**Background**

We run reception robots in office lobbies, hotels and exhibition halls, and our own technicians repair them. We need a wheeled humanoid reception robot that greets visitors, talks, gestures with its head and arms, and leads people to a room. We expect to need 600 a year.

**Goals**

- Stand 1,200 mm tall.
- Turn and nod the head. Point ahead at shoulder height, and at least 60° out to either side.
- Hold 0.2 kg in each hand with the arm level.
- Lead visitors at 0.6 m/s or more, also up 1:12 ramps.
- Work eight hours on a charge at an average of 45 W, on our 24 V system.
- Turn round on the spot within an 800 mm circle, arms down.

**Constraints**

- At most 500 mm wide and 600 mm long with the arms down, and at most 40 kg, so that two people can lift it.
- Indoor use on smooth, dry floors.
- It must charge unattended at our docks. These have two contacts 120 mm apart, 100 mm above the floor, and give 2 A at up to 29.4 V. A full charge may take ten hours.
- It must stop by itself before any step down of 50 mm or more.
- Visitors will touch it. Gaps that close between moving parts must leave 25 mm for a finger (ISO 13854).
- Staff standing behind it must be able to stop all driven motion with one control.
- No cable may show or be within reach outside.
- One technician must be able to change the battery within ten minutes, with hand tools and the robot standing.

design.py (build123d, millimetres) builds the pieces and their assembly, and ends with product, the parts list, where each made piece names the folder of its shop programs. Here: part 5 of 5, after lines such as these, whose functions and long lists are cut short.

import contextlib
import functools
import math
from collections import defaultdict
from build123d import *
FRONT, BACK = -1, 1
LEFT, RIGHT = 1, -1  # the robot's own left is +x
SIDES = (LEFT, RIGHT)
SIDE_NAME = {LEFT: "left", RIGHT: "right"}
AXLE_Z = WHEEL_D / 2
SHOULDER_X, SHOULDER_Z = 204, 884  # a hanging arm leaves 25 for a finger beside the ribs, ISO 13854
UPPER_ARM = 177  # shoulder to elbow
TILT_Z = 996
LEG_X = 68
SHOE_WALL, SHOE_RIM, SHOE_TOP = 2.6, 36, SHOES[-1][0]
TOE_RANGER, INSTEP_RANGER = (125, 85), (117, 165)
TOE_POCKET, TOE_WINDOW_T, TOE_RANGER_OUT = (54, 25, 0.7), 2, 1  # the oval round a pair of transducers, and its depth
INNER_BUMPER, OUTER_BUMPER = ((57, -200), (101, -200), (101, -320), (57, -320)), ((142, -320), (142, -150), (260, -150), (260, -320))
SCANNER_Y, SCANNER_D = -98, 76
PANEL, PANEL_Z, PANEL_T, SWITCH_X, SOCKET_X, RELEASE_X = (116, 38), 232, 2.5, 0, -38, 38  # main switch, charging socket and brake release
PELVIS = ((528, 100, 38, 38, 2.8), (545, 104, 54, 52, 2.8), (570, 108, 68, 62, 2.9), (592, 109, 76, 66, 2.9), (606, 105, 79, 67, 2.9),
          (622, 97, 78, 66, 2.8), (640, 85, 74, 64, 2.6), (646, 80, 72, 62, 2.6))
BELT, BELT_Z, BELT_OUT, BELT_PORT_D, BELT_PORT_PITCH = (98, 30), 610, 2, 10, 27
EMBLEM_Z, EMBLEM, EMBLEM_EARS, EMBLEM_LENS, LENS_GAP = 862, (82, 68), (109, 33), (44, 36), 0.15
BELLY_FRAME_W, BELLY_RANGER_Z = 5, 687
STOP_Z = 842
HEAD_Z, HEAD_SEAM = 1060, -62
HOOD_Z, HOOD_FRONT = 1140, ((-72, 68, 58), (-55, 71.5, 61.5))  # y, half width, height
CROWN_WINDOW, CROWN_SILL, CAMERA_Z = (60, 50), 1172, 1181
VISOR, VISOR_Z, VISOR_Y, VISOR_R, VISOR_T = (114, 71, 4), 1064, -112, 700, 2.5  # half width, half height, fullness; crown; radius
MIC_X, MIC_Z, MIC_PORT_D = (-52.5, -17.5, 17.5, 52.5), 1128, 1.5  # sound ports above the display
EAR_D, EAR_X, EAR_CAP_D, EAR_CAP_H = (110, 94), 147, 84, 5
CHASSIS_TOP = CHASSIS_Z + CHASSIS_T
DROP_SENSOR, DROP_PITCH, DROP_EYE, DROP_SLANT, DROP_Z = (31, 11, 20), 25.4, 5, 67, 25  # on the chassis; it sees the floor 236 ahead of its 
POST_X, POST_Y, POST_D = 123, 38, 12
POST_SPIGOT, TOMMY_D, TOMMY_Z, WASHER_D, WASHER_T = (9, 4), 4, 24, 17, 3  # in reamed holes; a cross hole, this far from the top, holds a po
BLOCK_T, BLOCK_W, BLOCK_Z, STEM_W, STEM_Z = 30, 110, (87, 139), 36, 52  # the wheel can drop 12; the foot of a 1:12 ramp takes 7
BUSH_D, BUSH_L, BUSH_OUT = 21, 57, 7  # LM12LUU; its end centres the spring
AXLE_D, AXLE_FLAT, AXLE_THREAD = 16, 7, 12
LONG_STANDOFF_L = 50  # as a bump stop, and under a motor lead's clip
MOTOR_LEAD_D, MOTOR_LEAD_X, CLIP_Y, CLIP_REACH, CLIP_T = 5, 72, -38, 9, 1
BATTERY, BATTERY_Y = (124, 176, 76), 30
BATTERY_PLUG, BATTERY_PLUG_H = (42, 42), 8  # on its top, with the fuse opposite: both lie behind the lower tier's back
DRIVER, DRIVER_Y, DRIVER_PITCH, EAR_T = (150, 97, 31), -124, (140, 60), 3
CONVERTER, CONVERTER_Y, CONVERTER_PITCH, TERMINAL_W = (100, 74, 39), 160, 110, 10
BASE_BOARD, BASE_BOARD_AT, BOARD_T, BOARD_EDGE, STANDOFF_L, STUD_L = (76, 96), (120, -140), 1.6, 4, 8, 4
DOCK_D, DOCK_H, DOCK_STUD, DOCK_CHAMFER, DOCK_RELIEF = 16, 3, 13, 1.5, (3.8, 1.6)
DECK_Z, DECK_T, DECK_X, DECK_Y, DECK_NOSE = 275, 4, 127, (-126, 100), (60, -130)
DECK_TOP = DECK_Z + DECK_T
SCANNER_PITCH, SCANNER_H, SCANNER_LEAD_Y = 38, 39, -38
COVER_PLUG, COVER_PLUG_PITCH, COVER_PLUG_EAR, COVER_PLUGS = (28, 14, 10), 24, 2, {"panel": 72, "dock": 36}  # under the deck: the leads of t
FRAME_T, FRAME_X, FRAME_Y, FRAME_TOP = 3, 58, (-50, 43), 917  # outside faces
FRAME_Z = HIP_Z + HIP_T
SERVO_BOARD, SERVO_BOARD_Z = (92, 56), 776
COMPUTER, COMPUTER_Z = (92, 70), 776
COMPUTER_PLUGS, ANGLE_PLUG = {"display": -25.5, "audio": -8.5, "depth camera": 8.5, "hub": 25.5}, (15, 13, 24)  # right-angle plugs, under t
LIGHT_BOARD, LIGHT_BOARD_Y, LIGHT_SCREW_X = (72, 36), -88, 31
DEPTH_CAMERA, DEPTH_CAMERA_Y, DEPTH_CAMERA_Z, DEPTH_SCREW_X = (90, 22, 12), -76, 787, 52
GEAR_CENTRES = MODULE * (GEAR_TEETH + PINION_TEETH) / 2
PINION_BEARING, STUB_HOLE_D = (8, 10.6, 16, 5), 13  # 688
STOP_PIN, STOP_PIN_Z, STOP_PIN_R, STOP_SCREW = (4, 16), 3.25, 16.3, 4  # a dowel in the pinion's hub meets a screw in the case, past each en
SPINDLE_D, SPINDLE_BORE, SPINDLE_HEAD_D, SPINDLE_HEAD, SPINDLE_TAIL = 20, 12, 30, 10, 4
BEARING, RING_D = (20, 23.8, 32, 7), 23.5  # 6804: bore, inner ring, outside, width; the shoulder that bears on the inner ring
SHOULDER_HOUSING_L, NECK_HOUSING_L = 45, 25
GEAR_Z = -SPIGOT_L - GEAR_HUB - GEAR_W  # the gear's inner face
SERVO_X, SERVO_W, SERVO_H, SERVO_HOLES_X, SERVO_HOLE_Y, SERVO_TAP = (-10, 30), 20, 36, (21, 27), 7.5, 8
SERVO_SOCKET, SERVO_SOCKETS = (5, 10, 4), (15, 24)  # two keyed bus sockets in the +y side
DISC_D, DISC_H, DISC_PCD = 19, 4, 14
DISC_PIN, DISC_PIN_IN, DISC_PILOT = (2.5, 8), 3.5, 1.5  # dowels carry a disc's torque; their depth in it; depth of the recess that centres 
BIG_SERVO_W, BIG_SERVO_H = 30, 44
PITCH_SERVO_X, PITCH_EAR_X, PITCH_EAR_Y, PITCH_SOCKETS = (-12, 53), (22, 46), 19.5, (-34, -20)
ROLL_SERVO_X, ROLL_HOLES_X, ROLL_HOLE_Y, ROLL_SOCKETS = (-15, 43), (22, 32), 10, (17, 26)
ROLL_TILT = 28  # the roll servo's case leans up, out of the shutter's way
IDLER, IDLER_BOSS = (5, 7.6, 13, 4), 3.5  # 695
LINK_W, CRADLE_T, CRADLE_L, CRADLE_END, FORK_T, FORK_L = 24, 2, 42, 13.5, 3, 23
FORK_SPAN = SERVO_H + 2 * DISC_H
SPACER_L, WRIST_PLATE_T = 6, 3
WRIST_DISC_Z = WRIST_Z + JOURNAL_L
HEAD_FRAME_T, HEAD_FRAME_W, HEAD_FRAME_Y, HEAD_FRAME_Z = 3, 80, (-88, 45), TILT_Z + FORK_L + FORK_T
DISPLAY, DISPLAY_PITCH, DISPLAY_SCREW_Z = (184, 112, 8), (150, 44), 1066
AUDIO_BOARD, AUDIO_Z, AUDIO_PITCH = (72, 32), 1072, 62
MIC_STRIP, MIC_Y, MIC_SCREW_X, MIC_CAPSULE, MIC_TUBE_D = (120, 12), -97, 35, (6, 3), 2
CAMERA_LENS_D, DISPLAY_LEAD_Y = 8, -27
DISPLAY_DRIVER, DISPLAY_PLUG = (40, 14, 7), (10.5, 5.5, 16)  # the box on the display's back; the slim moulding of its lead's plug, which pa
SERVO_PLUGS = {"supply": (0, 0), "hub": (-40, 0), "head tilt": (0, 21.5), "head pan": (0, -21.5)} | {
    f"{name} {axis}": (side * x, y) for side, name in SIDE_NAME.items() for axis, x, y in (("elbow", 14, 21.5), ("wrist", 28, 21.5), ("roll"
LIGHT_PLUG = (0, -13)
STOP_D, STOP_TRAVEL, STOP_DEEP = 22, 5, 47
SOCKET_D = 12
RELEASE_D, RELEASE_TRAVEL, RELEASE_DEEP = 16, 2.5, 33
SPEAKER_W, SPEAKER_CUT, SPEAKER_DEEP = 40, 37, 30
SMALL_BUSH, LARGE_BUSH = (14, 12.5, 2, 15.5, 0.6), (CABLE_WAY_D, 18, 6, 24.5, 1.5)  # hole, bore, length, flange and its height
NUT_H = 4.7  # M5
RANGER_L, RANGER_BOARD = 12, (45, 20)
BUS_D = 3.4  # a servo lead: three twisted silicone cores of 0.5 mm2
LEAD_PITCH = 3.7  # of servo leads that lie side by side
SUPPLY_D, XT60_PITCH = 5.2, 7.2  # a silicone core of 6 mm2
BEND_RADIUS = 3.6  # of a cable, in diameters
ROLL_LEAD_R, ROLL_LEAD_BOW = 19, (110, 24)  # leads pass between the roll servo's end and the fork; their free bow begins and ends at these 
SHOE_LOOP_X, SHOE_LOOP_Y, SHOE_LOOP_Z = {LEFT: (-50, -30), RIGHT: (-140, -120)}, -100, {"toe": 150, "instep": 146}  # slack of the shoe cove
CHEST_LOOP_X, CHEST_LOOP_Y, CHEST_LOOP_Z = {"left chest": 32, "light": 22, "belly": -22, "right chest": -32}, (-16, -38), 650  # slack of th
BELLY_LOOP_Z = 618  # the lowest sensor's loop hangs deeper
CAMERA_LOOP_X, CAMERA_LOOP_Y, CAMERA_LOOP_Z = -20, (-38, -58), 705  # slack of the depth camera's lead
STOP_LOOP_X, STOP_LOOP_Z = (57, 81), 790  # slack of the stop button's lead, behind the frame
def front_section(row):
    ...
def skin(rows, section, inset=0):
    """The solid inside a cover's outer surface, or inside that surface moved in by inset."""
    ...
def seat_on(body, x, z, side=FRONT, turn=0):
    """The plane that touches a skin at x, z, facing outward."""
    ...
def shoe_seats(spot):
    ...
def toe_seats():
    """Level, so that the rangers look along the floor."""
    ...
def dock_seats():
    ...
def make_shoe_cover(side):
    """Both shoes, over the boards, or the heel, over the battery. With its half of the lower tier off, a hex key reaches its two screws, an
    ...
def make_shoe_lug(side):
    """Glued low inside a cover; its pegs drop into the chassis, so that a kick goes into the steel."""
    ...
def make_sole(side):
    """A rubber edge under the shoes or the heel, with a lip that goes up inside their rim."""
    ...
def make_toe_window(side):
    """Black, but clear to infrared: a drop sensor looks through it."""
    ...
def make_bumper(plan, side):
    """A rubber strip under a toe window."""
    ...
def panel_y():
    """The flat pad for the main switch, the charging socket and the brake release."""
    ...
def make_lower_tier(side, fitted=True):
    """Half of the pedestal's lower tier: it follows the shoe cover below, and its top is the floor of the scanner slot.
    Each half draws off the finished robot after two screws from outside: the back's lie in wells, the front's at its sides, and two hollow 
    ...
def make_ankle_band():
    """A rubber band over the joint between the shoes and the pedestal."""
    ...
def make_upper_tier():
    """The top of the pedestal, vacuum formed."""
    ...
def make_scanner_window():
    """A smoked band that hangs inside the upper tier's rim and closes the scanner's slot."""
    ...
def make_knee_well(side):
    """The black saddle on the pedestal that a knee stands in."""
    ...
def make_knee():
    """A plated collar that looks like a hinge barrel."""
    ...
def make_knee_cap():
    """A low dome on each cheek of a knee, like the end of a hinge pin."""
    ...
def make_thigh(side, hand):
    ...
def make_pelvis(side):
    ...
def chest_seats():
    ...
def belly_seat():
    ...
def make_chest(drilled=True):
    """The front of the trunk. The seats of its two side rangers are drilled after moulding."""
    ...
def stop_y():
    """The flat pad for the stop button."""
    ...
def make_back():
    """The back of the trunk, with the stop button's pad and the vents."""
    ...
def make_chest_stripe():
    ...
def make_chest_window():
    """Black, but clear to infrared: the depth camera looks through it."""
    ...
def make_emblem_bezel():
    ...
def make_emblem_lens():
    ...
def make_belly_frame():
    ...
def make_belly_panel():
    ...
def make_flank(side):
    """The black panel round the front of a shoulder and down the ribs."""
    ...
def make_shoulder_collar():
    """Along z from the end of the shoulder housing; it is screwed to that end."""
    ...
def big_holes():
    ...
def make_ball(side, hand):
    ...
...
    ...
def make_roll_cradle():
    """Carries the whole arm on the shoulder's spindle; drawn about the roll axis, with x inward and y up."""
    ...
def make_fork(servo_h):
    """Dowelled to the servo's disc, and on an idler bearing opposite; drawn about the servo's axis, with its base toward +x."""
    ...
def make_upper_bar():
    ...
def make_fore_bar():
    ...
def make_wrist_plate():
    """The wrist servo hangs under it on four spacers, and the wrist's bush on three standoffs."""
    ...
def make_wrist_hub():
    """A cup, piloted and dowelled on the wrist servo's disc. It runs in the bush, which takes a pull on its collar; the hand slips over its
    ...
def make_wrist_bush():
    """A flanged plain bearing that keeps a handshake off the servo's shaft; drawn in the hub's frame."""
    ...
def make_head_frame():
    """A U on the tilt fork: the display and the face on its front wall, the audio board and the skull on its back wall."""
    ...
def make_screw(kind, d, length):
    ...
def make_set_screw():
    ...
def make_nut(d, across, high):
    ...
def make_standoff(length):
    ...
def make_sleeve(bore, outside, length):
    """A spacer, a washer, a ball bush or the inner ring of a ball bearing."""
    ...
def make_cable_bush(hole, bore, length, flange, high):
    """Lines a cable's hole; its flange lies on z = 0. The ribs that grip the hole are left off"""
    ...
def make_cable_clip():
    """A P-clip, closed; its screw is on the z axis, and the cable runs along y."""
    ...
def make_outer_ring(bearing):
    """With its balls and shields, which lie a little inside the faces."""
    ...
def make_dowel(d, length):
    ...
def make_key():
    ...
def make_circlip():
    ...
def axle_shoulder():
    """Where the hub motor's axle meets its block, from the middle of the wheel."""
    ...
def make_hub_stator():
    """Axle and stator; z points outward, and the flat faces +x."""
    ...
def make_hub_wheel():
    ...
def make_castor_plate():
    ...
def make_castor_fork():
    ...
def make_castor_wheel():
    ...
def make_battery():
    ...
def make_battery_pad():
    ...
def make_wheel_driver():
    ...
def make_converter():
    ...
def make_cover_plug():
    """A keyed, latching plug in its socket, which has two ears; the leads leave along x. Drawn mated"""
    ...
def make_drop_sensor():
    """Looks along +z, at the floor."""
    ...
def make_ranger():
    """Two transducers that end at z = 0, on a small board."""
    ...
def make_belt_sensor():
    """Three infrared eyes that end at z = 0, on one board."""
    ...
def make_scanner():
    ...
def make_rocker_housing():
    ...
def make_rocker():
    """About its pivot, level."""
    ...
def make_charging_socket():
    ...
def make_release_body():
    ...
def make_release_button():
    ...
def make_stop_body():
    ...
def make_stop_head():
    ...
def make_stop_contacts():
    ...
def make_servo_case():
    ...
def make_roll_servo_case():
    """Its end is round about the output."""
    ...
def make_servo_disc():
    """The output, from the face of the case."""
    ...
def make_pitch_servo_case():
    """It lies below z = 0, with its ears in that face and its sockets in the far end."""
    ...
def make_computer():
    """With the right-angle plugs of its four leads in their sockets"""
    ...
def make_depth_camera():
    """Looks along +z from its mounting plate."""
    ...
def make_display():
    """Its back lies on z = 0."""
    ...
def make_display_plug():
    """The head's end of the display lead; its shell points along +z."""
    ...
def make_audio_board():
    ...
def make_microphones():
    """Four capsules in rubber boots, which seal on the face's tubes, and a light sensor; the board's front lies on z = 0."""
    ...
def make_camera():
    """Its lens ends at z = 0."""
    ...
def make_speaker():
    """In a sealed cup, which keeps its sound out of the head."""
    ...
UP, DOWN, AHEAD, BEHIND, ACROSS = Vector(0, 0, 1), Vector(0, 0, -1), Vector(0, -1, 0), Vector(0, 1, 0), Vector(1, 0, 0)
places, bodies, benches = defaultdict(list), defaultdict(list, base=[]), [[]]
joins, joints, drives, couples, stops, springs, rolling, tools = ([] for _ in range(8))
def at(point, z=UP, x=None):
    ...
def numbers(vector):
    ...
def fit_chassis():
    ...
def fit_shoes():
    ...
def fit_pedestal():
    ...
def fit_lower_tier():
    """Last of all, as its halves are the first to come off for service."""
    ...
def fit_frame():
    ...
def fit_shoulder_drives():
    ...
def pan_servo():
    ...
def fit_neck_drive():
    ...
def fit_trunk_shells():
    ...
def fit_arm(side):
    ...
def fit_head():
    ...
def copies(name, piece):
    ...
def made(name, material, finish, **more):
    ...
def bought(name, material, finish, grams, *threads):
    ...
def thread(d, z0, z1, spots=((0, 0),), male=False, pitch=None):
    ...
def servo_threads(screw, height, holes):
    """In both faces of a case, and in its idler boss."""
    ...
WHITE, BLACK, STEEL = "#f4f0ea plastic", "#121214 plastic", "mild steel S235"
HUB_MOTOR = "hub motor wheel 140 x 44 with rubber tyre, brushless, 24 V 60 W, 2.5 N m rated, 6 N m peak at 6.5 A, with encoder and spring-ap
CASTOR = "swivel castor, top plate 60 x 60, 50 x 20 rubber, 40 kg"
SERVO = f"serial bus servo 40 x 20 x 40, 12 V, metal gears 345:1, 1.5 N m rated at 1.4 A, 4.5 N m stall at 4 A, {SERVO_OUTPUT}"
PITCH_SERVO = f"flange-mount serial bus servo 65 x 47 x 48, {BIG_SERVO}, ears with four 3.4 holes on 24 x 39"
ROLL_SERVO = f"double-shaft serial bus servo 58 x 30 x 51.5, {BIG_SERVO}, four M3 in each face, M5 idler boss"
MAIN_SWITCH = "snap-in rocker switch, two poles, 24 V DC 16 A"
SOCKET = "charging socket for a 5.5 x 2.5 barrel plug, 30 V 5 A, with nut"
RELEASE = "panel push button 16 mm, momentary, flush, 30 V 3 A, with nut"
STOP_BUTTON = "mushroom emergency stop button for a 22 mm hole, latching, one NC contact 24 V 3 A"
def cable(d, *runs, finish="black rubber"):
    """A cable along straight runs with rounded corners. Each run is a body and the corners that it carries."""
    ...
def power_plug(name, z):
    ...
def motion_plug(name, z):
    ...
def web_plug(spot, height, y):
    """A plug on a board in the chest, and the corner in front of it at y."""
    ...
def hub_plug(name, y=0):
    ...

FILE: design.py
def feed_plug(name, y=0):
    return web_plug(SERVO_PLUGS[name], SERVO_BOARD_Z, y)


def cover_plug(name, end, pole):
    """The corner before one end of a plug under the deck, and that end; pole counts its leads from the middle."""
    return [(end * (COVER_PLUG[0] / 2 + out), COVER_PLUGS[name] + pole * LEAD_PITCH, DECK_Z - COVER_PLUG[2] / 2) for out in (16, 0)]


def computer_plug(name, y):
    """The mouth of a right-angle plug on the computer, and the corner in front of it at y."""
    x, z = COMPUTER_PLUGS[name], COMPUTER_Z + (COMPUTER[1] + ANGLE_PLUG[1]) / 2
    return (x, FRAME_Y[1] + STANDOFF_L + BOARD_T + 8 - ANGLE_PLUG[2], z), (x, y, z)


def servo_plug(place, x, out=BEND_RADIUS * BUS_D, width=SERVO_W):
    """A socket in a servo's side, and the corner in front of it."""
    return [(place * Pos(x, width / 2 + y, 0)).position for y in (-SERVO_SOCKET[2], out)]


def ranger_plug(seat):
    """The corner behind a ranger, and its plug."""
    return [seat.from_local_coords((0, 0, -RANGER_L - BOARD_T - depth)) for depth in (18, 6)]


def terminal(size, middle, x, end, z):
    """The corner at z above a terminal of the wheel driver or the servo supply, and that terminal."""
    y = middle + end * (size[1] - TERMINAL_W) / 2
    return (x, y, z), (x, y, CHASSIS_TOP + size[2])


def up_the_leg(x, y, top):
    return (x, y, SHOE_TOP + 20), (x, y, FRAME_Z + top)

def base_cables():
    lane = BATTERY[0] / 2 + 10  # between the battery and the pillars
    socket = (BATTERY_PLUG[0], BATTERY_Y + BATTERY_PLUG[1])

    def panel(pole, x, deep):
        """With 150 of slack, so that the lower tier's back comes away far enough to reach its plug."""
        return *cover_plug("panel", RIGHT, pole)[::-1], (pole * LEAD_PITCH - 30, 50, PANEL_Z + 22), (pole * LEAD_PITCH - 30, 0, PANEL_Z + 22), (x, 0, PANEL_Z - 6), (x, panel_y() - deep, PANEL_Z)

    runs = [
        (8.5, *power_plug("battery", 150), (60, -86, 192), (*socket, 192), (*socket, CHASSIS_TOP + BATTERY[2] + BATTERY_PLUG_H)),  # 2 x 4 mm2, silicone
        (3.5, *power_plug("panel", 150), (50, -84, 176), (26, 60, 215), *cover_plug("panel", LEFT, 0)),
        (3, *power_plug("panel", 146), (54, -84, 168), (31, 64, 215), *cover_plug("panel", LEFT, 1)),
        (3.5, *power_plug("socket", 155), (40, -80, 180), (21, 56, 215), *cover_plug("panel", LEFT, -1)),
        (3.5, *power_plug("dock", 138), (34, -84, 172), (16, 24, 210), *cover_plug("dock", LEFT, 0)),
        (3.5, *panel(0, SWITCH_X + 5, 26)),
        (3, *panel(1, RELEASE_X, RELEASE_DEEP)),
        (3.5, *panel(-1, SOCKET_X, 18.5)),
        (6, *power_plug("wheels", 134), *terminal(DRIVER, DRIVER_Y, 50, FRONT, 134)),  # 2 x 1.5 mm2, silicone
        (3, *power_plug("brakes", 124), *terminal(DRIVER, DRIVER_Y, 36, FRONT, 124)),
        (7, *power_plug("servos", 138), (lane - 4, -90, 172), (lane - 4, 116, 172), *terminal(CONVERTER, CONVERTER_Y, 15, FRONT, 150)),  # 2 x 2.5 mm2, silicone
        (4, *power_plug("motion", 126), (0, -186, 126), *motion_plug("power", 126)[::-1]),
        (3, *motion_plug("driver", 126), *terminal(DRIVER, DRIVER_Y, -50, FRONT, 126)),
        (3, *motion_plug("scanner", 145), (0, SCANNER_LEAD_Y, 210), (0, SCANNER_LEAD_Y, DECK_TOP + 14), (0, SCANNER_Y + SCANNER_D / 2, DECK_TOP + 14)),
        (4, *power_plug("trunk", 148), (lane, -60, 185), *up_the_leg(LEG_X + 4, 4, 28), (-11, -2, 634), *hub_plug("trunk", -2)[::-1]),
        *((SUPPLY_D, *terminal(CONVERTER, CONVERTER_Y, x - 15, FRONT, 176)[::-1], (LEG_X + x, 24, 182), *up_the_leg(LEG_X + x, -3, 26 + x), (0, -26 - x, FRAME_Z + 46 + x),
           *web_plug((0, x), SERVO_BOARD_Z, -26 - x)[::-1]) for x in (-XT60_PITCH / 2, XT60_PITCH / 2)),
        (3, *motion_plug("link", 155), (-LEG_X, -100, 165), (-LEG_X, -40, 185), *up_the_leg(-LEG_X, 0, 26), (2, 4, 640), *hub_plug("link", 4)[::-1]),
    ]

    def to_drop_sensor(place):
        return [(place * drop_slant() * Pos(0, 0, -DROP_SENSOR[2] / 2 - out)).position for out in (14, 0)]

    def shoe_loop(side, ranger):
        """A ranger's lead lies back over the others, so that the shoe cover draws clear of the motion board before it is unplugged."""
        z = SHOE_LOOP_Z[ranger]
        return *motion_plug(f"{SIDE_NAME[side]} {ranger}", z), *((x, SHOE_LOOP_Y, z) for x in SHOE_LOOP_X[side])

    motors = []
    for side, toe, instep, dock, front, rear in zip(SIDES, toe_seats(), shoe_seats(INSTEP_RANGER), dock_seats(), drop_places()[:2], drop_places()[2:]):
        name = SIDE_NAME[side]
        runs += [
            (2.5, *cover_plug("dock", RIGHT, side)[::-1], (2 * side - 48, 20, 235), (2 * side - 48, 20, 186), (side * 24, 110, 186),
             *(dock.from_local_coords((0, 0, -DOCK_STUD - gap)) + UP * rise for gap, rise in ((16, 34), (10, 0), (0, 0)))),
            (2.5, *shoe_loop(side, "toe"), (side * 100, -205, 140), *(toe.from_local_coords((0, 0, TOE_RANGER_OUT - RANGER_L - BOARD_T - gap)) for gap in (20, 6))),
            (2.5, *shoe_loop(side, "instep"), *ranger_plug(instep)),
            (2.5, *motion_plug(f"{name} front drop", 120), (side * 70, -190, 120), *to_drop_sensor(front)),
            (2.5, *motion_plug(f"{name} rear drop", 140), (side * (lane - 2), -106, 140), (side * (lane - 2), 130, 140), *to_drop_sensor(rear)),
        ]
        axle_end = side * (POST_X - BLOCK_T / 2 - AXLE_THREAD)
        x, z = side * MOTOR_LEAD_X, CHASSIS_TOP + LONG_STANDOFF_L + CLIP_T + MOTOR_LEAD_D / 2  # through its clip
        motors.append(cable(MOTOR_LEAD_D, ("base", *terminal(DRIVER, DRIVER_Y, side * 30, BACK, z)[::-1], (x, -66, z), (x, -4, z)),
                            (f"{name} suspension", (x + side * 3, 0, AXLE_Z), (axle_end, 0, AXLE_Z))))
    return [cable(d, ("base", *corners)) for d, *corners in runs] + motors


def trunk_cables():
    """The leads to chest and back hang in loops, so that each shell comes 150 away before it is unplugged."""
    block_y = stop_y() - STOP_DEEP + 12
    belt_y = seat_on(skin(PELVIS, front_section), BELT_PORT_PITCH, BELT_Z).origin.Y + 14 + BOARD_T
    (down, up), (near, far) = STOP_LOOP_X, CAMERA_LOOP_Y

    def chest_loop(name, y=-10, z=CHEST_LOOP_Z):
        """From a plug on the hub board down to a loop's foot; a loop on the right is reached behind the supply's cores."""
        plug, corner = hub_plug(name, y)
        x = CHEST_LOOP_X[name]
        return plug, corner, *([(x, *corner[1:])] if x < 0 else []), *((x, foot, z) for foot in CHEST_LOOP_Y)

    runs = [
        (3, *hub_plug("stop", 6), (38, 8, 770), (38, 27, 795), (38, 27, STOP_Z - 12), (33, block_y, STOP_Z - 12), (down, block_y, STOP_Z - 12),
         (down, block_y, STOP_LOOP_Z), (up, block_y, STOP_LOOP_Z), (up, block_y, STOP_Z), (19, block_y, STOP_Z)),
        (4, *hub_plug("computer", 10), *computer_plug("hub", 12)[::-1]),
        (2.5, *hub_plug("servos", 14), *feed_plug("hub", 14)[::-1]),
        (3.5, *computer_plug("depth camera", 14), (0, near, DEPTH_CAMERA_Z), (CAMERA_LOOP_X, near, CAMERA_LOOP_Z), (0, far, CAMERA_LOOP_Z), (0, far, DEPTH_CAMERA_Z),
         (0, DEPTH_CAMERA_Y + 2, DEPTH_CAMERA_Z)),
        (BUS_D, *feed_plug("head pan", -4), (18, -24, 765), (22, -60, 830), *servo_plug(pan_servo(), SERVO_SOCKETS[1])[::-1]),
        (2.5, *chest_loop("belly", z=BELLY_LOOP_Z), (CHEST_LOOP_X["belly"], CHEST_LOOP_Y[1], BELLY_RANGER_Z), *ranger_plug(belly_seat())),
        (2.5, *hub_plug("belt"), (0, belt_y + 24, BELT_Z), (0, belt_y, BELT_Z)),
        (2.5, *chest_loop("light", 4), (24, -56, 816), (LIGHT_PLUG[0], LIGHT_BOARD_Y - 4, 822), (LIGHT_PLUG[0], LIGHT_BOARD_Y - 4, EMBLEM_Z + LIGHT_PLUG[1] - 4)),
    ]
    runs += [(2.5, *chest_loop(f"{SIDE_NAME[side]} chest"), (side * 44, -56, 770), *ranger_plug(seat)) for side, seat in zip(SIDES, chest_seats())]
    return [cable(d, ("base", *corners)) for d, *corners in runs]


def arm_cables(side):
    """A lead for each servo. Three pass the spindle; two go on round the roll servo and down the bar; one passes the elbow's axis, and a slack bow takes it to the wrist."""
    name, foot = SIDE_NAME[side], SHOULDER_Z - GEAR_CENTRES - PITCH_SERVO_X[1] + SERVO_SOCKET[2]
    shoulder, upper, fore = (f"{name} {link}" for link in ("shoulder", "upper arm", "forearm"))
    centre, socket = Vector(side * SHOULDER_X, 0, SHOULDER_Z), side * (FRAME_X - PITCH_SOCKETS[1])
    roll = at(centre, side * BEHIND, -side * ACROSS) * Rot(0, 0, ROLL_TILT)
    elbow, wrist = at(centre + DOWN * UPPER_ARM, -ACROSS, UP), at(centre + UP * (WRIST_DISC_Z + FORK_SPAN / 2), DOWN, BEHIND)
    gap = (SERVO_H + DISC_H) / 2  # between the elbow's servo and its fork
    pitch_plug = feed_plug(f"{name} pitch")

    def over_servo(along, y):
        return (roll * Pos(along, BIG_SERVO_W / 2 + 5)).position + BEHIND * y

    def into_ball(axis, y):
        return (("base", *feed_plug(f"{name} {axis}", y), (side * 20, y, 830), (side * 20, y, SHOULDER_Z)),
                (shoulder, centre + (-side * 55, y, 0), over_servo(ROLL_SERVO_X[1] + 5, y)))

    def at_elbow(*points):
        return [elbow.position + point for point in points]

    def round_servo(angle, y, turn=0):
        """A place on the leads' circle about the roll axis, or the corner on its tangent that lies turn degrees further round."""
        way = math.radians(angle + turn)
        return centre + BEHIND * y + Vector(side * math.sin(way), 0, -math.cos(way)) * (ROLL_LEAD_R / math.cos(math.radians(turn)))

    def to_elbow(axis, y, *runs):
        start, end = ROLL_LEAD_BOW
        lead = cable(BUS_D, *into_ball(axis, y), (shoulder, round_servo(start, y, (180 - ROLL_TILT - start) / 2), round_servo(start, y)))
        rest = cable(BUS_D, (upper, round_servo(end, y), round_servo(end, y, -end), *at_elbow((-y / 2, 0, 34), (-y / 2, 22, 34))), *runs)
        return lead | {"through": lead["through"] + rest["through"]}

    return [
        cable(BUS_D, ("base", *pitch_plug, (socket, *pitch_plug[1][1:]), (socket, 0, foot))),
        cable(BUS_D, *into_ball("roll", 0), (shoulder, *servo_plug(roll, ROLL_SOCKETS[0], 11, BIG_SERVO_W)[::-1])),
        to_elbow("elbow", LEAD_PITCH, (upper, *servo_plug(elbow, SERVO_SOCKETS[0])[::-1])),
        to_elbow("wrist", -LEAD_PITCH, (upper, *at_elbow((gap, 21, 20), (gap, 7, 5))),
                 (fore, *at_elbow((gap, 7, -5), (gap, 20, -24), (gap + 4, -4, -48), (gap + 4, 25, -68)), *servo_plug(wrist, SERVO_SOCKETS[1], 14)[::-1])),
    ]


def head_cables():
    """Three go up the neck's spindle side by side. They are threaded from below, small end first, before the tilt servo is fitted: the display's slim plug,
    then the servo's, 10 x 5, then the audio board's, 7 x 4. The right-angle plugs stay in the chest."""
    mouth, board_y, tail = TILT_Z - CRADLE_L + 4, HEAD_FRAME_Y[1] + STANDOFF_L + BOARD_T + 3, FRAME_TOP + GEAR_Z - SPINDLE_TAIL
    low, high = (AUDIO_Z + side * AUDIO_BOARD[1] / 2 for side in (-1, 1))
    tilt = at((0, 0, TILT_Z), ACROSS, DOWN)
    return [
        cable(BUS_D, ("base", *feed_plug("head tilt", 8), (2.5, 0, tail - 22)),
              ("neck", (2.5, 0, mouth + 4), (5, 24, mouth + 4), *servo_plug(tilt, SERVO_SOCKETS[0], 14)[::-1])),
        cable(3.5, ("base", *computer_plug("display", 20), (-1.5, -2.2, tail - 40)), ("neck", (-1.5, -2.2, mouth), (0, -19, mouth + 11)),
              ("head", (0, DISPLAY_LEAD_Y, HEAD_FRAME_Z - 14), (0, DISPLAY_LEAD_Y, VISOR_Z), (0, HEAD_FRAME_Y[0] + DISPLAY_DRIVER[2] + DISPLAY_PLUG[2], VISOR_Z))),
        cable(3.5, ("base", *computer_plug("audio", 16), (-1.5, 2.2, tail - 40)), ("neck", (-1.5, 2.2, mouth), (-5, 19, mouth + 11)), ("head", (-5, board_y, HEAD_FRAME_Z - 8), (-5, board_y, low))),
        cable(2.5, ("head", (0, board_y, high), (0, board_y, high + 40), (0, -30, CAMERA_Z), (0, HOOD_FRONT[0][0] + 13.3, CAMERA_Z))),
        cable(2.5, ("head", (8, board_y, high), (8, board_y, MIC_Z), (0, -60, MIC_Z), (0, MIC_Y + BOARD_T + 6, MIC_Z))),
        *(cable(1.4, ("head", (side * 18, board_y + y, high), (side * 18, board_y + y, high + 38), (side * 100, y, high + 6), (side * 104, y, HEAD_Z), (side * (EAR_X - SPEAKER_DEEP), y, HEAD_Z)),
                finish=finish) for side in SIDES for y, finish in ((-1.5, "red plastic"), (1.5, "black plastic"))),
    ]


if __name__ == "__main__":
    fit_chassis()
    fit_shoes()
    fit_pedestal()
    fit_frame()
    fit_shoulder_drives()
    fit_neck_drive()
    fit_trunk_shells()
    fit_arm(LEFT)
    fit_arm(RIGHT)
    fit_head()
    fit_lower_tier()

    assembly = Compound(children=[
        *copies("Chassis", make_chassis()),  # Chassis
        *copies("Drop bracket", make_drop_bracket()),  # Drop bracket
        *copies("Guide post", make_guide_post()),  # Guide post
        *copies("Wheel block", make_wheel_block()),  # Wheel block
        *copies("Spring", make_spring()),  # Spring
        *copies("Spring plate", make_spring_plate()),  # Spring plate
        *copies("Battery strap", make_battery_strap()),  # Battery strap
        *copies("Pillar", make_pillar()),  # Pillar
        *copies("Power board", make_power_board()),  # Power board
        *copies("Motion board", make_motion_board()),  # Motion board
        *copies("Shoe cover", make_shoe_cover(FRONT)),  # Shoe cover
        *copies("Shoe lug", make_shoe_lug(FRONT)),  # Shoe lug
        *copies("Shoe sole", make_sole(FRONT)),  # Shoe sole
        *copies("Heel cover", make_shoe_cover(BACK)),  # Heel cover
        *copies("Heel lug", make_shoe_lug(BACK)),  # Heel lug
        *copies("Heel sole", make_sole(BACK)),  # Heel sole
        *copies("Toe window left", make_toe_window(LEFT)),  # Toe window left
        *copies("Toe window right", make_toe_window(RIGHT)),  # Toe window right
        *copies("Toe bumper left", make_bumper(INNER_BUMPER, LEFT)),  # Toe bumper left
        *copies("Toe bumper right", make_bumper(INNER_BUMPER, RIGHT)),  # Toe bumper right
        *copies("Corner bumper left", make_bumper(OUTER_BUMPER, LEFT)),  # Corner bumper left
        *copies("Corner bumper right", make_bumper(OUTER_BUMPER, RIGHT)),  # Corner bumper right
        *copies("Dock contact", make_dock_contact()),  # Dock contact
        *copies("Deck", make_deck()),  # Deck
        *copies("Leg tube", make_leg_tube()),  # Leg tube
        *copies("Leg flange", make_leg_flange()),  # Leg flange
        *copies("Thigh lug", make_thigh_lug()),  # Thigh lug
        *copies("Tier post", make_tier_post()),  # Tier post
        *copies("Lower tier front", make_lower_tier(FRONT)),  # Lower tier front
        *copies("Lower tier back", make_lower_tier(BACK)),  # Lower tier back
        *copies("Ankle band", make_ankle_band()),  # Ankle band
        *copies("Upper tier", make_upper_tier()),  # Upper tier
        *copies("Scanner window", make_scanner_window()),  # Scanner window
        *copies("Knee well left", make_knee_well(LEFT)),  # Knee well left
        *copies("Knee well right", make_knee_well(RIGHT)),  # Knee well right
        *copies("Knee collar", make_knee()),  # Knee collar
        *copies("Knee cap", make_knee_cap()),  # Knee cap
        *copies("Hip plate", make_hip_plate()),  # Hip plate
        *copies("Chest frame", make_chest_frame()),  # Chest frame
        *copies("Frame tie", make_frame_tie()),  # Frame tie
        *copies("Hub board", make_hub_board()),  # Hub board
        *copies("Servo board", make_servo_board()),  # Servo board
        *copies("Neck housing", make_housing(NECK_HOUSING_L)),  # Neck housing
        *copies("Neck spindle", make_spindle(NECK_HOUSING_L)),  # Neck spindle
        *copies("Shoulder housing", make_housing(SHOULDER_HOUSING_L)),  # Shoulder housing
        *copies("Shoulder spindle", make_spindle(SHOULDER_HOUSING_L)),  # Shoulder spindle
        *copies("Shoulder gear case", make_shoulder_case()),  # Shoulder gear case
        *copies("Neck gear case", make_neck_case()),  # Neck gear case
        *copies("Gear", make_gear()),  # Gear
        *copies("Pinion", make_pinion()),  # Pinion
        *copies("Thigh front left", make_thigh(FRONT, LEFT)),  # Thigh front left
        *copies("Thigh back left", make_thigh(BACK, LEFT)),  # Thigh back left
        *copies("Thigh front right", make_thigh(FRONT, RIGHT)),  # Thigh front right
        *copies("Thigh back right", make_thigh(BACK, RIGHT)),  # Thigh back right
        *copies("Pelvis front", make_pelvis(FRONT)),  # Pelvis front
        *copies("Pelvis back", make_pelvis(BACK)),  # Pelvis back
        *copies("Chest", make_chest()),  # Chest
        *copies("Back", make_back()),  # Back
        *copies("Light board", make_light_board()),  # Light board
        *copies("Chest stripe", make_chest_stripe()),  # Chest stripe
        *copies("Chest window", make_chest_window()),  # Chest window
        *copies("Belly frame", make_belly_frame()),  # Belly frame
        *copies("Belly panel", make_belly_panel()),  # Belly panel
        *copies("Emblem bezel", make_emblem_bezel()),  # Emblem bezel
        *copies("Emblem lens", make_emblem_lens()),  # Emblem lens
        *copies("Flank panel left", make_flank(LEFT)),  # Flank panel left
        *copies("Flank panel right", make_flank(RIGHT)),  # Flank panel right
        *copies("Shoulder collar", make_shoulder_collar()),  # Shoulder collar
        *copies("Servo cradle", make_cradle()),  # Servo cradle
        *copies("Servo fork", make_fork(SERVO_H)),  # Servo fork
        *copies("Roll cradle", make_roll_cradle()),  # Roll cradle
        *copies("Shoulder fork", make_fork(BIG_SERVO_H)),  # Shoulder fork
        *copies("Shoulder shutter", make_shutter()),  # Shoulder shutter
        *copies("Upper arm bar", make_upper_bar()),  # Upper arm bar
        *copies("Forearm bar", make_fore_bar()),  # Forearm bar
        *copies("Wrist plate", make_wrist_plate()),  # Wrist plate
        *copies("Wrist hub", make_wrist_hub()),  # Wrist hub
        *copies("Wrist bush", make_wrist_bush()),  # Wrist bush
        *copies("Shoulder ball front left", make_ball(FRONT, LEFT)),  # Shoulder ball front left
        *copies("Shoulder ball back left", make_ball(BACK, LEFT)),  # Shoulder ball back left
        *copies("Shoulder ball front right", make_ball(FRONT, RIGHT)),  # Shoulder ball front right
        *copies("Shoulder ball back right", make_ball(BACK, RIGHT)),  # Shoulder ball back right
        *copies("Upper arm front", make_upper_arm(FRONT)),  # Upper arm front
        *copies("Upper arm back", make_upper_arm(BACK)),  # Upper arm back
        *copies("Forearm front left", make_forearm(FRONT, LEFT)),  # Forearm front left
        *copies("Forearm back left", make_forearm(BACK, LEFT)),  # Forearm back left
        *copies("Forearm front right", make_forearm(FRONT, RIGHT)),  # Forearm front right
        *copies("Forearm back right", make_forearm(BACK, RIGHT)),  # Forearm back right
        *copies("Elbow band", make_elbow_band()),  # Elbow band
        *copies("Elbow cup", make_elbow_cup()),  # Elbow cup
        *copies("Elbow cap", make_elbow_cap()),  # Elbow cap
        *copies("Hand left", make_hand(LEFT)),  # Hand left
        *copies("Hand right", make_hand(RIGHT)),  # Hand right
        *copies("Neck bowl", make_neck_bowl()),  # Neck bowl
        *copies("Head frame", make_head_frame()),  # Head frame
        *copies("Face shell", make_face_shell()),  # Face shell
        *copies("Skull", make_skull()),  # Skull
        *copies("Visor window", make_visor()),  # Visor window
        *copies("Crown window", make_crown_window()),  # Crown window
        *copies("Ear left", make_ear(LEFT)),  # Ear left
        *copies("Ear right", make_ear(RIGHT)),  # Ear right
        *copies("Ear cap", make_ear_cap()),  # Ear cap
        *copies("Hub motor stator", make_hub_stator()),  # Hub motor stator
        *copies("Hub motor wheel", make_hub_wheel()),  # Hub motor wheel
        *copies("Castor plate", make_castor_plate()),  # Castor plate
        *copies("Castor fork", make_castor_fork()),  # Castor fork
        *copies("Castor wheel", make_castor_wheel()),  # Castor wheel
        *copies("Ball bush", make_sleeve(POST_D + 0.04, BUSH_D, BUSH_L)),  # Ball bush
        *copies("Long standoff", make_standoff(LONG_STANDOFF_L)),  # Long standoff
        *copies("Standoff", make_standoff(STANDOFF_L)),  # Standoff
        *copies("Spacer", make_sleeve(2.7, 5, SPACER_L)),  # Spacer
        *copies("Cable bush", make_cable_bush(*SMALL_BUSH)),  # Cable bush
        *copies("Large cable bush", make_cable_bush(*LARGE_BUSH)),  # Large cable bush
        *copies("Cable clip", make_cable_clip()),  # Cable clip
        *copies("Cover plug", make_cover_plug()),  # Cover plug
        *copies("Battery pad", make_battery_pad()),  # Battery pad
        *copies("Battery", make_battery()),  # Battery
        *copies("Wheel driver", make_wheel_driver()),  # Wheel driver
        *copies("Servo supply", make_converter()),  # Servo supply
        *copies("Drop sensor", make_drop_sensor()),  # Drop sensor
        *copies("Ultrasonic ranger", make_ranger()),  # Ultrasonic ranger
        *copies("Belt sensor", make_belt_sensor()),  # Belt sensor
        *copies("Laser scanner", make_scanner()),  # Laser scanner
        *copies("Main switch housing", make_rocker_housing()),  # Main switch housing
        *copies("Main switch rocker", make_rocker()),  # Main switch rocker
        *copies("Charging socket", make_charging_socket()),  # Charging socket
        *copies("Charging socket nut", make_nut(SOCKET_D, 14, 4.3)),  # Charging socket nut
        *copies("Brake release body", make_release_body()),  # Brake release body
        *copies("Brake release button", make_release_button()),  # Brake release button
        *copies("Brake release nut", make_nut(RELEASE_D, 18, 3)),  # Brake release nut
        *copies("Stop button body", make_stop_body()),  # Stop button body
        *copies("Stop button head", make_stop_head()),  # Stop button head
        *copies("Stop button nut", make_sleeve(STOP_D, 29, 6)),  # Stop button nut
        *copies("Stop button contacts", make_stop_contacts()),  # Stop button contacts
        *copies("Computer", make_computer()),  # Computer
        *copies("Depth camera", make_depth_camera()),  # Depth camera
        *copies("Display", make_display()),  # Display
        *copies("Display plug", make_display_plug()),  # Display plug
        *copies("Microphone board", make_microphones()),  # Microphone board
        *copies("Audio board", make_audio_board()),  # Audio board
        *copies("Camera", make_camera()),  # Camera
        *copies("Speaker", make_speaker()),  # Speaker
        *copies("Servo case", make_servo_case()),  # Servo case
        *copies("Servo disc", make_servo_disc()),  # Servo disc
        *copies("Shoulder servo case", make_pitch_servo_case()),  # Shoulder servo case
        *copies("Shoulder servo disc", make_servo_disc()),  # Shoulder servo disc
        *copies("Roll servo case", make_roll_servo_case()),  # Roll servo case
        *copies("Roll servo disc", make_servo_disc()),  # Roll servo disc
        *copies("Bearing outer ring", make_outer_ring(BEARING)),  # Bearing outer ring
        *copies("Bearing inner ring", make_sleeve(BEARING[0], BEARING[1], BEARING[3])),  # Bearing inner ring
        *copies("Idler outer ring", make_outer_ring(IDLER)),  # Idler outer ring
        *copies("Idler inner ring", make_sleeve(IDLER[0], IDLER[1], IDLER[3])),  # Idler inner ring
        *copies("Pinion bearing outer ring", make_outer_ring(PINION_BEARING)),  # Pinion bearing outer ring
        *copies("Pinion bearing inner ring", make_sleeve(PINION_BEARING[0], PINION_BEARING[1], PINION_BEARING[3])),  # Pinion bearing inner ring
        *copies("Stop pin", make_dowel(*STOP_PIN)),  # Stop pin
        *copies("Disc pin", make_dowel(*DISC_PIN)),  # Disc pin
        *copies("Key", make_key()),  # Key
        *copies("Circlip", make_circlip()),  # Circlip
        *copies("Thread lock axle nut", make_nut(AXLE_D, 24, 8)),  # Thread lock axle nut
        *copies("Nut M5", make_nut(5, 8, NUT_H)),  # Nut M5

        *copies("Washer M6", make_sleeve(6.4, WASHER_D, WASHER_T)),  # Washer M6
        *copies("Thread lock set screw", make_set_screw()),  # Thread lock set screw
        *copies("Thread lock screw M6x16", make_screw("ISO4762", 6, 16)),  # Thread lock screw M6x16
        *copies("Thread lock screw M6x12", make_screw("ISO4762", 6, 12)),  # Thread lock screw M6x12
        *copies("Thread lock screw M6x10", make_screw("ISO4762", 6, 10)),  # Thread lock screw M6x10
        *copies("Thread lock screw M5x8", make_screw("ISO4762", 5, 8)),  # Thread lock screw M5x8
        *copies("Thread lock screw M4x20", make_screw("ISO4762", 4, 20)),  # Thread lock screw M4x20
        *copies("Patch lock screw M3x12", make_screw("ISO4762", 3, 12)),  # Patch lock screw M3x12
        *copies("Patch lock screw M3x8", make_screw("ISO4762", 3, 8)),  # Patch lock screw M3x8
        *copies("Patch lock screw M2.5x25", make_screw("ISO4762", 2.5, 25)),  # Patch lock screw M2.5x25
        *copies("Patch lock screw M2.5x16", make_screw("ISO4762", 2.5, 16)),  # Patch lock screw M2.5x16
        *copies("Patch lock button screw M5x10", make_screw("ISO7380", 5, 10)),  # Patch lock button screw M5x10
        *copies("Patch lock button screw M4x10", make_screw("ISO7380", 4, 10)),  # Patch lock button screw M4x10
        *copies("Patch lock button screw M4x8", make_screw("ISO7380", 4, 8)),  # Patch lock button screw M4x8
        *copies("Patch lock button screw M3x16", make_screw("ISO7380", 3, 16)),  # Patch lock button screw M3x16
        *copies("Patch lock button screw M3x12", make_screw("ISO7380", 3, 12)),  # Patch lock button screw M3x12
        *copies("Patch lock button screw M3x10", make_screw("ISO7380", 3, 10)),  # Patch lock button screw M3x10
        *copies("Patch lock button screw M3x8", make_screw("ISO7380", 3, 8)),  # Patch lock button screw M3x8
        *copies("Patch lock button screw M3x6", make_screw("ISO7380", 3, 6)),  # Patch lock button screw M3x6
        *copies("Patch lock button screw M2.5x6", make_screw("ISO7380", 2.5, 6)),  # Patch lock button screw M2.5x6
        *copies("Tapping screw 2.9x6.5", make_screw("TAPPING", 2.9, 6.5)),  # Tapping screw 2.9x6.5
        *copies("Tapping screw 2.9x9.5", make_screw("TAPPING", 2.9, 9.5)),  # Tapping screw 2.9x9.5
        *copies("Tapping screw 2.9x13", make_screw("TAPPING", 2.9, 13)),  # Tapping screw 2.9x13
        *copies("Tapping screw 2.9x32", make_screw("TAPPING", 2.9, 32)),  # Tapping screw 2.9x32
    ])

    product = {
        "name": "Wheeled humanoid reception robot",
        "yearly": 600,
        "pieces": dict([
            made("Chassis", STEEL, "zinc steel"),
            made("Drop bracket", STEEL, "zinc steel"),
            made("Guide post", "hardened shaft steel", "ground steel"),
            made("Wheel block", "aluminium 6061-T6", "anodised aluminium"),
            made("Spring", "spring steel", "zinc steel"),
            made("Spring plate", STEEL, "zinc steel"),
            made("Battery strap", STEEL, "zinc steel"),
            made("Pillar", "free-cutting steel 11SMnPb30", "zinc steel"),
            made("Power board", "FR4", "green plastic"),
            made("Motion board", "FR4", "green plastic"),
            made("Shoe cover", "ABS", WHITE),
            made("Shoe lug", "ABS", WHITE),
            made("Shoe sole", "rubber", "black rubber"),
            made("Heel cover", "ABS", WHITE),
            made("Heel lug", "ABS", WHITE),
            made("Heel sole", "rubber", "black rubber"),
            made("Toe window left", "PC", BLACK),
            made("Toe window right", "PC", BLACK),
            made("Toe bumper left", "rubber", "black rubber"),
            made("Toe bumper right", "rubber", "black rubber"),
            made("Corner bumper left", "rubber", "black rubber"),
            made("Corner bumper right", "rubber", "black rubber"),
            made("Dock contact", "brass C360", "nickel", threads=thread(5, -DOCK_RELIEF[1], -DOCK_STUD, male=True)),
            made("Deck", STEEL, "zinc steel"),
            made("Leg tube", STEEL, "zinc steel"),
            made("Leg flange", STEEL, "zinc steel"),
            made("Thigh lug", STEEL, "zinc steel"),
            made("Tier post", "free-cutting steel 11SMnPb30", "zinc steel"),
            made("Lower tier front", "ABS", WHITE),
            made("Lower tier back", "ABS", WHITE),
            made("Ankle band", "rubber", "black rubber"),
            made("Upper tier", "ABS", WHITE),
            made("Scanner window", "PC", BLACK),
            made("Knee well left", "ABS", BLACK),
            made("Knee well right", "ABS", BLACK),
            made("Knee collar", "ABS", "chrome"),
            made("Knee cap", "ABS", WHITE),
            made("Hip plate", "aluminium 6061-T6", "anodised aluminium"),
            made("Chest frame", "aluminium 5052-H32", "anodised aluminium"),
            made("Frame tie", "aluminium 6061-T6", "anodised aluminium"),
            made("Hub board", "FR4", "green plastic"),
            made("Servo board", "FR4", "green plastic"),
            made("Neck housing", "aluminium 6061-T6", "anodised aluminium"),
            made("Neck spindle", "steel C45", "blackened steel"),
            made("Shoulder housing", "aluminium 6061-T6", "anodised aluminium"),
            made("Shoulder spindle", "steel C45", "blackened steel"),
            made("Shoulder gear case", "aluminium 6061-T6", "anodised aluminium"),
            made("Neck gear case", "aluminium 6061-T6", "anodised aluminium"),
            made("Gear", "steel C45", "blackened steel"),
            made("Pinion", "steel C45", "blackened steel"),
            made("Thigh front left", "ABS", WHITE),
            made("Thigh back left", "ABS", WHITE),
            made("Thigh front right", "ABS", WHITE),
            made("Thigh back right", "ABS", WHITE),
            made("Pelvis front", "ABS", WHITE),
            made("Pelvis back", "ABS", WHITE),
            made("Chest", "ABS", WHITE),
            made("Back", "ABS", WHITE),
            made("Light board", "FR4", "green plastic"),
            made("Chest stripe", "acrylic", "#48c2cc plastic"),
            made("Chest window", "PC", BLACK),
            made("Belly frame", "ABS", BLACK),
            made("Belly panel", "ABS", WHITE),
            made("Emblem bezel", "ABS", BLACK),
            made("Emblem lens", "acrylic", "#12e096 plastic"),
            made("Flank panel left", "ABS", BLACK),
            made("Flank panel right", "ABS", BLACK),
            made("Shoulder collar", "ABS", BLACK),
            made("Servo cradle", "aluminium 5052-H32", "black anodised aluminium"),
            made("Servo fork", "aluminium 5052-H32", "black anodised aluminium"),
            made("Roll cradle", "aluminium 5052-H32", "black anodised aluminium"),
            made("Shoulder fork", "aluminium 5052-H32", "black anodised aluminium"),
            made("Shoulder shutter", "ABS", WHITE),
            made("Upper arm bar", "aluminium 6063-T6", "anodised aluminium"),
            made("Forearm bar", "aluminium 6063-T6", "black anodised aluminium"),
            made("Wrist plate", "aluminium 5052-H32", "anodised aluminium"),
            made("Wrist hub", "aluminium 6061-T6", "anodised aluminium"),
            made("Wrist bush", "acetal (POM)", BLACK),
            made("Shoulder ball front left", "ABS", WHITE),
            made("Shoulder ball back left", "ABS", WHITE),
            made("Shoulder ball front right", "ABS", WHITE),
            made("Shoulder ball back right", "ABS", WHITE),
            made("Upper arm front", "ABS", WHITE),
            made("Upper arm back", "ABS", WHITE),
            made("Forearm front left", "ABS", WHITE),
            made("Forearm back left", "ABS", WHITE),
            made("Forearm front right", "ABS", WHITE),
            made("Forearm back right", "ABS", WHITE),
            made("Elbow band", "ABS", BLACK),
            made("Elbow cup", "ABS", BLACK),
            made("Elbow cap", "ABS", WHITE),
            made("Hand left", "ABS", BLACK),
            made("Hand right", "ABS", BLACK),
            made("Neck bowl", "ABS", WHITE),
            made("Head frame", "aluminium 5052-H32", "anodised aluminium"),
            made("Face shell", "ABS", WHITE),
            made("Skull", "ABS", WHITE),
            made("Visor window", "PC", "#08080c plastic"),
            made("Crown window", "acrylic", BLACK),
            made("Ear left", "ABS", BLACK),
            made("Ear right", "ABS", BLACK),
            made("Ear cap", "ABS", WHITE),
        ]) | {  # a patch lock screw has a nylon patch, DIN 267-28: liquid thread lock would crack the ABS beside it
            "Hub motor stator": bought(HUB_MOTOR, "steel", "zinc steel", 1500, thread(AXLE_D, axle_shoulder() - BLOCK_T - AXLE_THREAD, axle_shoulder() - BLOCK_T + 2, male=True)),
            "Hub motor wheel": bought(HUB_MOTOR, "aluminium", "black rubber", 1050),
            "Castor plate": bought(CASTOR, "zinc steel", "zinc steel", 86),
            "Castor fork": bought(CASTOR, "zinc steel", "zinc steel", 93),
            "Castor wheel": bought(CASTOR, "rubber", "grey", 33),
            "Ball bush": bought("linear ball bush 12 x 21 x 57, long, 657 N", "bearing steel", "ground steel", 80),
            "Long standoff": bought("brass hex standoff M3, 50 long, with stud", "brass", "brass", 11, thread(3, 0, -STUD_L, male=True),
                                    thread(3, LONG_STANDOFF_L, LONG_STANDOFF_L - 6)),
            "Standoff": bought("brass hex standoff M3, 8 long, with stud", "brass", "brass", 1.8, thread(3, 0, -STUD_L, male=True), thread(3, STANDOFF_L, STANDOFF_L - 6)),
            "Spacer": bought("aluminium round spacer M2.5 x 6, plain, outside 5", "aluminium", "plain aluminium", 0.2),
            "Cable bush": bought("nylon cable bush for a 14 mm hole", "pa66", BLACK, 0.15),
            "Large cable bush": bought("nylon cable bush for a 22 mm hole", "pa66", BLACK, 1.2),
            "Cable clip": bought("nylon P-clip for a 5 mm cable, M3", "pa66", BLACK, 0.4),
            "Cover plug": bought("six-pole latching connector, keyed, 9 A a pole, plug and socket with mounting ears", "pa66", BLACK, 6),
            "Battery pad": bought("self-adhesive EPDM foam pad 100 x 36 x 3", "foam", "black rubber", 1.5),
            "Battery": bought("lithium-ion battery pack 24 V 18 Ah, 124 x 176 x 76, 18650 cells of 3 Ah, 7 in series and 6 in parallel, with 50 A protection board, thermistor, 40 A blade fuse and XT60 socket", "PVC", "blue plastic", 2740),
            "Wheel driver": bought("two-channel hub motor driver 24 V 2 x 10 A, RS-485, with terminals for the brakes' leads", "aluminium", "black anodised aluminium", 450),
            "Servo supply": bought("DC-DC converter 24 V to 12 V 50 A, current limited", "aluminium", "plain aluminium", 520),
            "Drop sensor": bought("infrared distance sensor 5 V, 20 to 500 mm, response 10 ms, switching output set at 350 mm, as a drop sensor", "ABS", BLACK, 8),
            "Ultrasonic ranger": bought("ultrasonic ranging sensor module 5 V, two 16 mm transducers", "FR4", "#26262a paint", 9),
            "Belt sensor": bought("infrared presence sensor 5 V, three eyes", "FR4", BLACK, 8),
            "Laser scanner": bought("laser scanner 360 degrees, 12 m, 5 V", "PC", BLACK, 190, thread(3, 0, 6, grid(SCANNER_PITCH, SCANNER_PITCH))),
            "Main switch housing": bought(MAIN_SWITCH, "pa66", BLACK, 11),
            "Main switch rocker": bought(MAIN_SWITCH, "pa66", BLACK, 3.6),
            "Charging socket": bought(SOCKET, "pa6", BLACK, 2.6, thread(SOCKET_D, -14, 0, male=True)),
            "Charging socket nut": bought(SOCKET, "brass", "nickel", 2, thread(SOCKET_D, 0, 4.3)),
            "Brake release body": bought(RELEASE, "brass", "nickel", 13.7, thread(RELEASE_D, -15, 0, male=True, pitch=1)),
            "Brake release button": bought(RELEASE, "brass", "nickel", 2.3),
            "Brake release nut": bought(RELEASE, "brass", "nickel", 1.4, thread(RELEASE_D, 0, 3, pitch=1)),
            "Stop button body": bought(STOP_BUTTON, "pa6", BLACK, 14, thread(STOP_D, -13, -0.5, male=True)),
            "Stop button head": bought(STOP_BUTTON, "pa6", "red plastic", 14),
            "Stop button nut": bought(STOP_BUTTON, "pa6", "grey plastic", 4, thread(STOP_D, 0, 6)),
            "Stop button contacts": bought(STOP_BUTTON, "pa6", "grey plastic", 17),
            "Computer": bought("single-board computer, quad core 1.8 GHz, 9 to 36 V 10 W, 3.3 V UART, USB-C display port, with heat sink", "FR4", "dark green plastic", 110),
            "Depth camera": bought("depth camera module, USB 5 V", "aluminium", BLACK, 60),
            "Display": bought("8 inch display with driver board and USB-C socket, 5 V 3 W", "glass", BLACK, 190, thread(3, 0, 5, grid(*DISPLAY_PITCH, 0, DISPLAY_SCREW_Z - VISOR_Z))),
            "Display plug": bought("slim straight USB-C plug 10.5 x 5.5, moulded on a ready-made display lead", "PVC", BLACK, 2),
            "Microphone board": bought("linear array of four microphones at 35 mm, with rubber boots and a light sensor, 5 V", "FR4", "dark green plastic", 7),
            "Audio board": bought("voice board with echo cancelling, 2 x 3 W amplifier and USB hub, 5 V", "FR4", "dark green plastic", 14),
            "Camera": bought("camera module 2 megapixels, USB 5 V", "FR4", BLACK, 4),
            "Speaker": bought("40 mm loudspeaker in a sealed cup, 4 ohm 3 W", "ABS", "black paint", 50),
            "Servo case": bought(SERVO, "aluminium", "black anodised aluminium", 68, *servo_threads(2.5, SERVO_H, servo_holes())),
            "Servo disc": bought(SERVO, "steel", "bright steel", 8, thread(2.5, DISC_H, 0.1, ring_of(DISC_PCD))),
            "Shoulder servo case": bought(PITCH_SERVO, "aluminium", "black anodised aluminium", 165),
            "Shoulder servo disc": bought(PITCH_SERVO, "steel", "bright steel", 8, thread(2.5, DISC_H, 0.1, ring_of(DISC_PCD))),
            "Roll servo case": bought(ROLL_SERVO, "aluminium", "black anodised aluminium", 165, *servo_threads(3, BIG_SERVO_H, big_holes())),
            "Roll servo disc": bought(ROLL_SERVO, "steel", "bright steel", 8, thread(2.5, DISC_H, 0.1, ring_of(DISC_PCD))),
            "Bearing outer ring": {"bought": "BEARING 6804"},
            "Bearing inner ring": {"bought": "BEARING 6804"},
            "Idler outer ring": {"bought": "BEARING 695"},
            "Idler inner ring": {"bought": "BEARING 695"},
            "Pinion bearing outer ring": {"bought": "BEARING 688"},
            "Pinion bearing inner ring": {"bought": "BEARING 688"},
            "Stop pin": bought("hardened dowel pin 4 m6 x 16, ISO 8734", "steel", "ground steel", 1.6),
            "Disc pin": bought("hardened dowel pin 2.5 m6 x 8, ISO 8734", "steel", "ground steel", 0.3),
            "Key": bought("parallel key DIN6885 A 4 x 4 x 10, steel C45", "steel C45", "bright steel", 1.2),
            "Circlip": bought("shaft circlip DIN 471 20 x 1.2, groove 19 x 1.3", "spring steel", "blackened spring steel", 1.3) | {"flexible": True},
            "Thread lock axle nut": {"bought": "ISO4035 M16"},
            "Nut M5": {"bought": "ISO4032 M5"},
            "Washer M6": bought("heavy washer DIN 7349, 6.4 x 17 x 3", "steel", "zinc steel", 4.6),
            "Thread lock set screw": {"bought": "ISO4026 M6x10"},
            "Thread lock screw M6x16": {"bought": "ISO4762 M6x16"},
            "Thread lock screw M6x12": {"bought": "ISO4762 M6x12"},
            "Thread lock screw M6x10": {"bought": "ISO4762 M6x10"},
            "Thread lock screw M5x8": {"bought": "ISO4762 M5x8"},
            "Thread lock screw M4x20": {"bought": "ISO4762 M4x20"},
            "Patch lock screw M3x12": {"bought": "ISO4762 M3x12"},
            "Patch lock screw M3x8": {"bought": "ISO4762 M3x8"},
            "Patch lock screw M2.5x25": {"bought": "ISO4762 M2.5x25"},
            "Patch lock screw M2.5x16": {"bought": "ISO4762 M2.5x16"},
            "Patch lock button screw M5x10": {"bought": "ISO7380 M5x10", "finish": "blackened steel"},
            "Patch lock button screw M4x10": {"bought": "ISO7380 M4x10", "finish": "blackened steel"},
            "Patch lock button screw M4x8": {"bought": "ISO7380 M4x8", "finish": "blackened steel"},
            "Patch lock button screw M3x16": {"bought": "ISO7380 M3x16", "finish": "blackened steel"},
            "Patch lock button screw M3x12": {"bought": "ISO7380 M3x12", "finish": "blackened steel"},
            "Patch lock button screw M3x10": {"bought": "ISO7380 M3x10", "finish": "blackened steel"},
            "Patch lock button screw M3x8": {"bought": "ISO7380 M3x8", "finish": "zinc steel"},
            "Patch lock button screw M3x6": {"bought": "ISO7380 M3x6", "finish": "blackened steel"},
            "Patch lock button screw M2.5x6": {"bought": "ISO7380 M2.5x6", "finish": "blackened steel"},
            "Tapping screw 2.9x6.5": {"bought": "TAPPING 2.9x6.5"},
            "Tapping screw 2.9x9.5": {"bought": "TAPPING 2.9x9.5"},
            "Tapping screw 2.9x13": {"bought": "TAPPING 2.9x13"},
            "Tapping screw 2.9x32": {"bought": "TAPPING 2.9x32"},
        },
        "bodies": dict(bodies),
        "joins": joins,
        "joints": joints,
        "stops": stops,
        "couples": couples,
        "springs": springs,
        "drives": drives,
        "tools": tools,
        "rolls": {"along": numbers(AHEAD), "wheels": rolling},
        # Supply rails
        #   Battery, 21 to 29.4 V, 37 A with every drive at its peak, with its own 40 A fuse, to the power board. The charging socket and the dock each feed it through a
        #     resettable 3 A fuse and a diode.
        #   24 V logic, resettable 3 A fuse, through the main switch, 2.1 A at most: motion board, hub board, computer, and the stop loop, which goes up the left leg to the button.
        #   24 V stop rail: behind the button, a latch that only the motion board can set again. It feeds both relays' coils and, when the motion board frees them,
        #     the two wheel brakes (0.35 A each, in the motor cables; an 18 V clamp lets them close fast). The release button frees the brakes with the robot switched off.
        #   24 V drives, 35 A at peak: two 35 A relays in series, the second after a 10 ohm precharge; to the wheel driver (two hub motors, 3 A rated and 6.5 A peak each,
        #     encoder leads in the motor cables) and to the servo supply (8.5 A rated, 22 A peak). The motion board reads the stop rail, this rail and the chargers.
        #   12 V, 50 A: servo supply, on 2 x 6 mm2 up the left leg to the servo board's XT60 plug. The ten servos draw 16 A at their rating and 42 A all stalled.
        #     Each has its own 10 A plug, resettable 5 A fuse and lead of 0.5 mm2 (power and data), so that no socket carries more than one stall, 4.5 A:
        #     each arm's pitch, roll, elbow and wrist, and the head's pan and tilt. Each servo has its own driver, encoder and overload cut-out; the hub board commands them.
        #   5 V, 1 A on the motion board: scanner, four rangers, four drop sensors. 5 V, 1 A on the hub board: three rangers, belt sensor, light.
        #   3.3 V, 10 mA on the hub board: the computer's side of the two level shifters in its serial link.
        #   5 V USB from the computer: depth camera, display, audio board, and from that the microphones, the camera and the speakers.
        "cables": base_cables() + trunk_cables() + arm_cables(LEFT) + arm_cables(RIGHT) + head_cables(),
        "order": benches[0],
        "show": [
            {"move": {"roll": 400, "head tilt": -12}, "seconds": 1.5},
            {"light": True, "seconds": 0.3},
            {"move": {"right shoulder pitch": 100, "right shoulder roll": 20, "right elbow": 75, "right wrist": 80, "head pan": -25}, "seconds": 1.6},
            {"move": {"right shoulder roll": 45, "right wrist": -30}, "seconds": 0.7},
            {"move": {"right shoulder pitch": 0, "right shoulder roll": 0, "right elbow": 0, "right wrist": 0, "head pan": 50, "head tilt": 8,
                      "left shoulder pitch": 70, "left shoulder roll": 50, "left elbow": 50, "left wrist": 85}, "seconds": 1.8},
            {"move": {"left shoulder pitch": 0, "left shoulder roll": 0, "left elbow": 0, "left wrist": 0, "head pan": 0, "head tilt": 0}, "seconds": 1.3},
        ],
        "spec": {"size": [None, None, 1200], "grams": 35000, "volts": 24, "watts": 45, "run_hours": 8},
    }
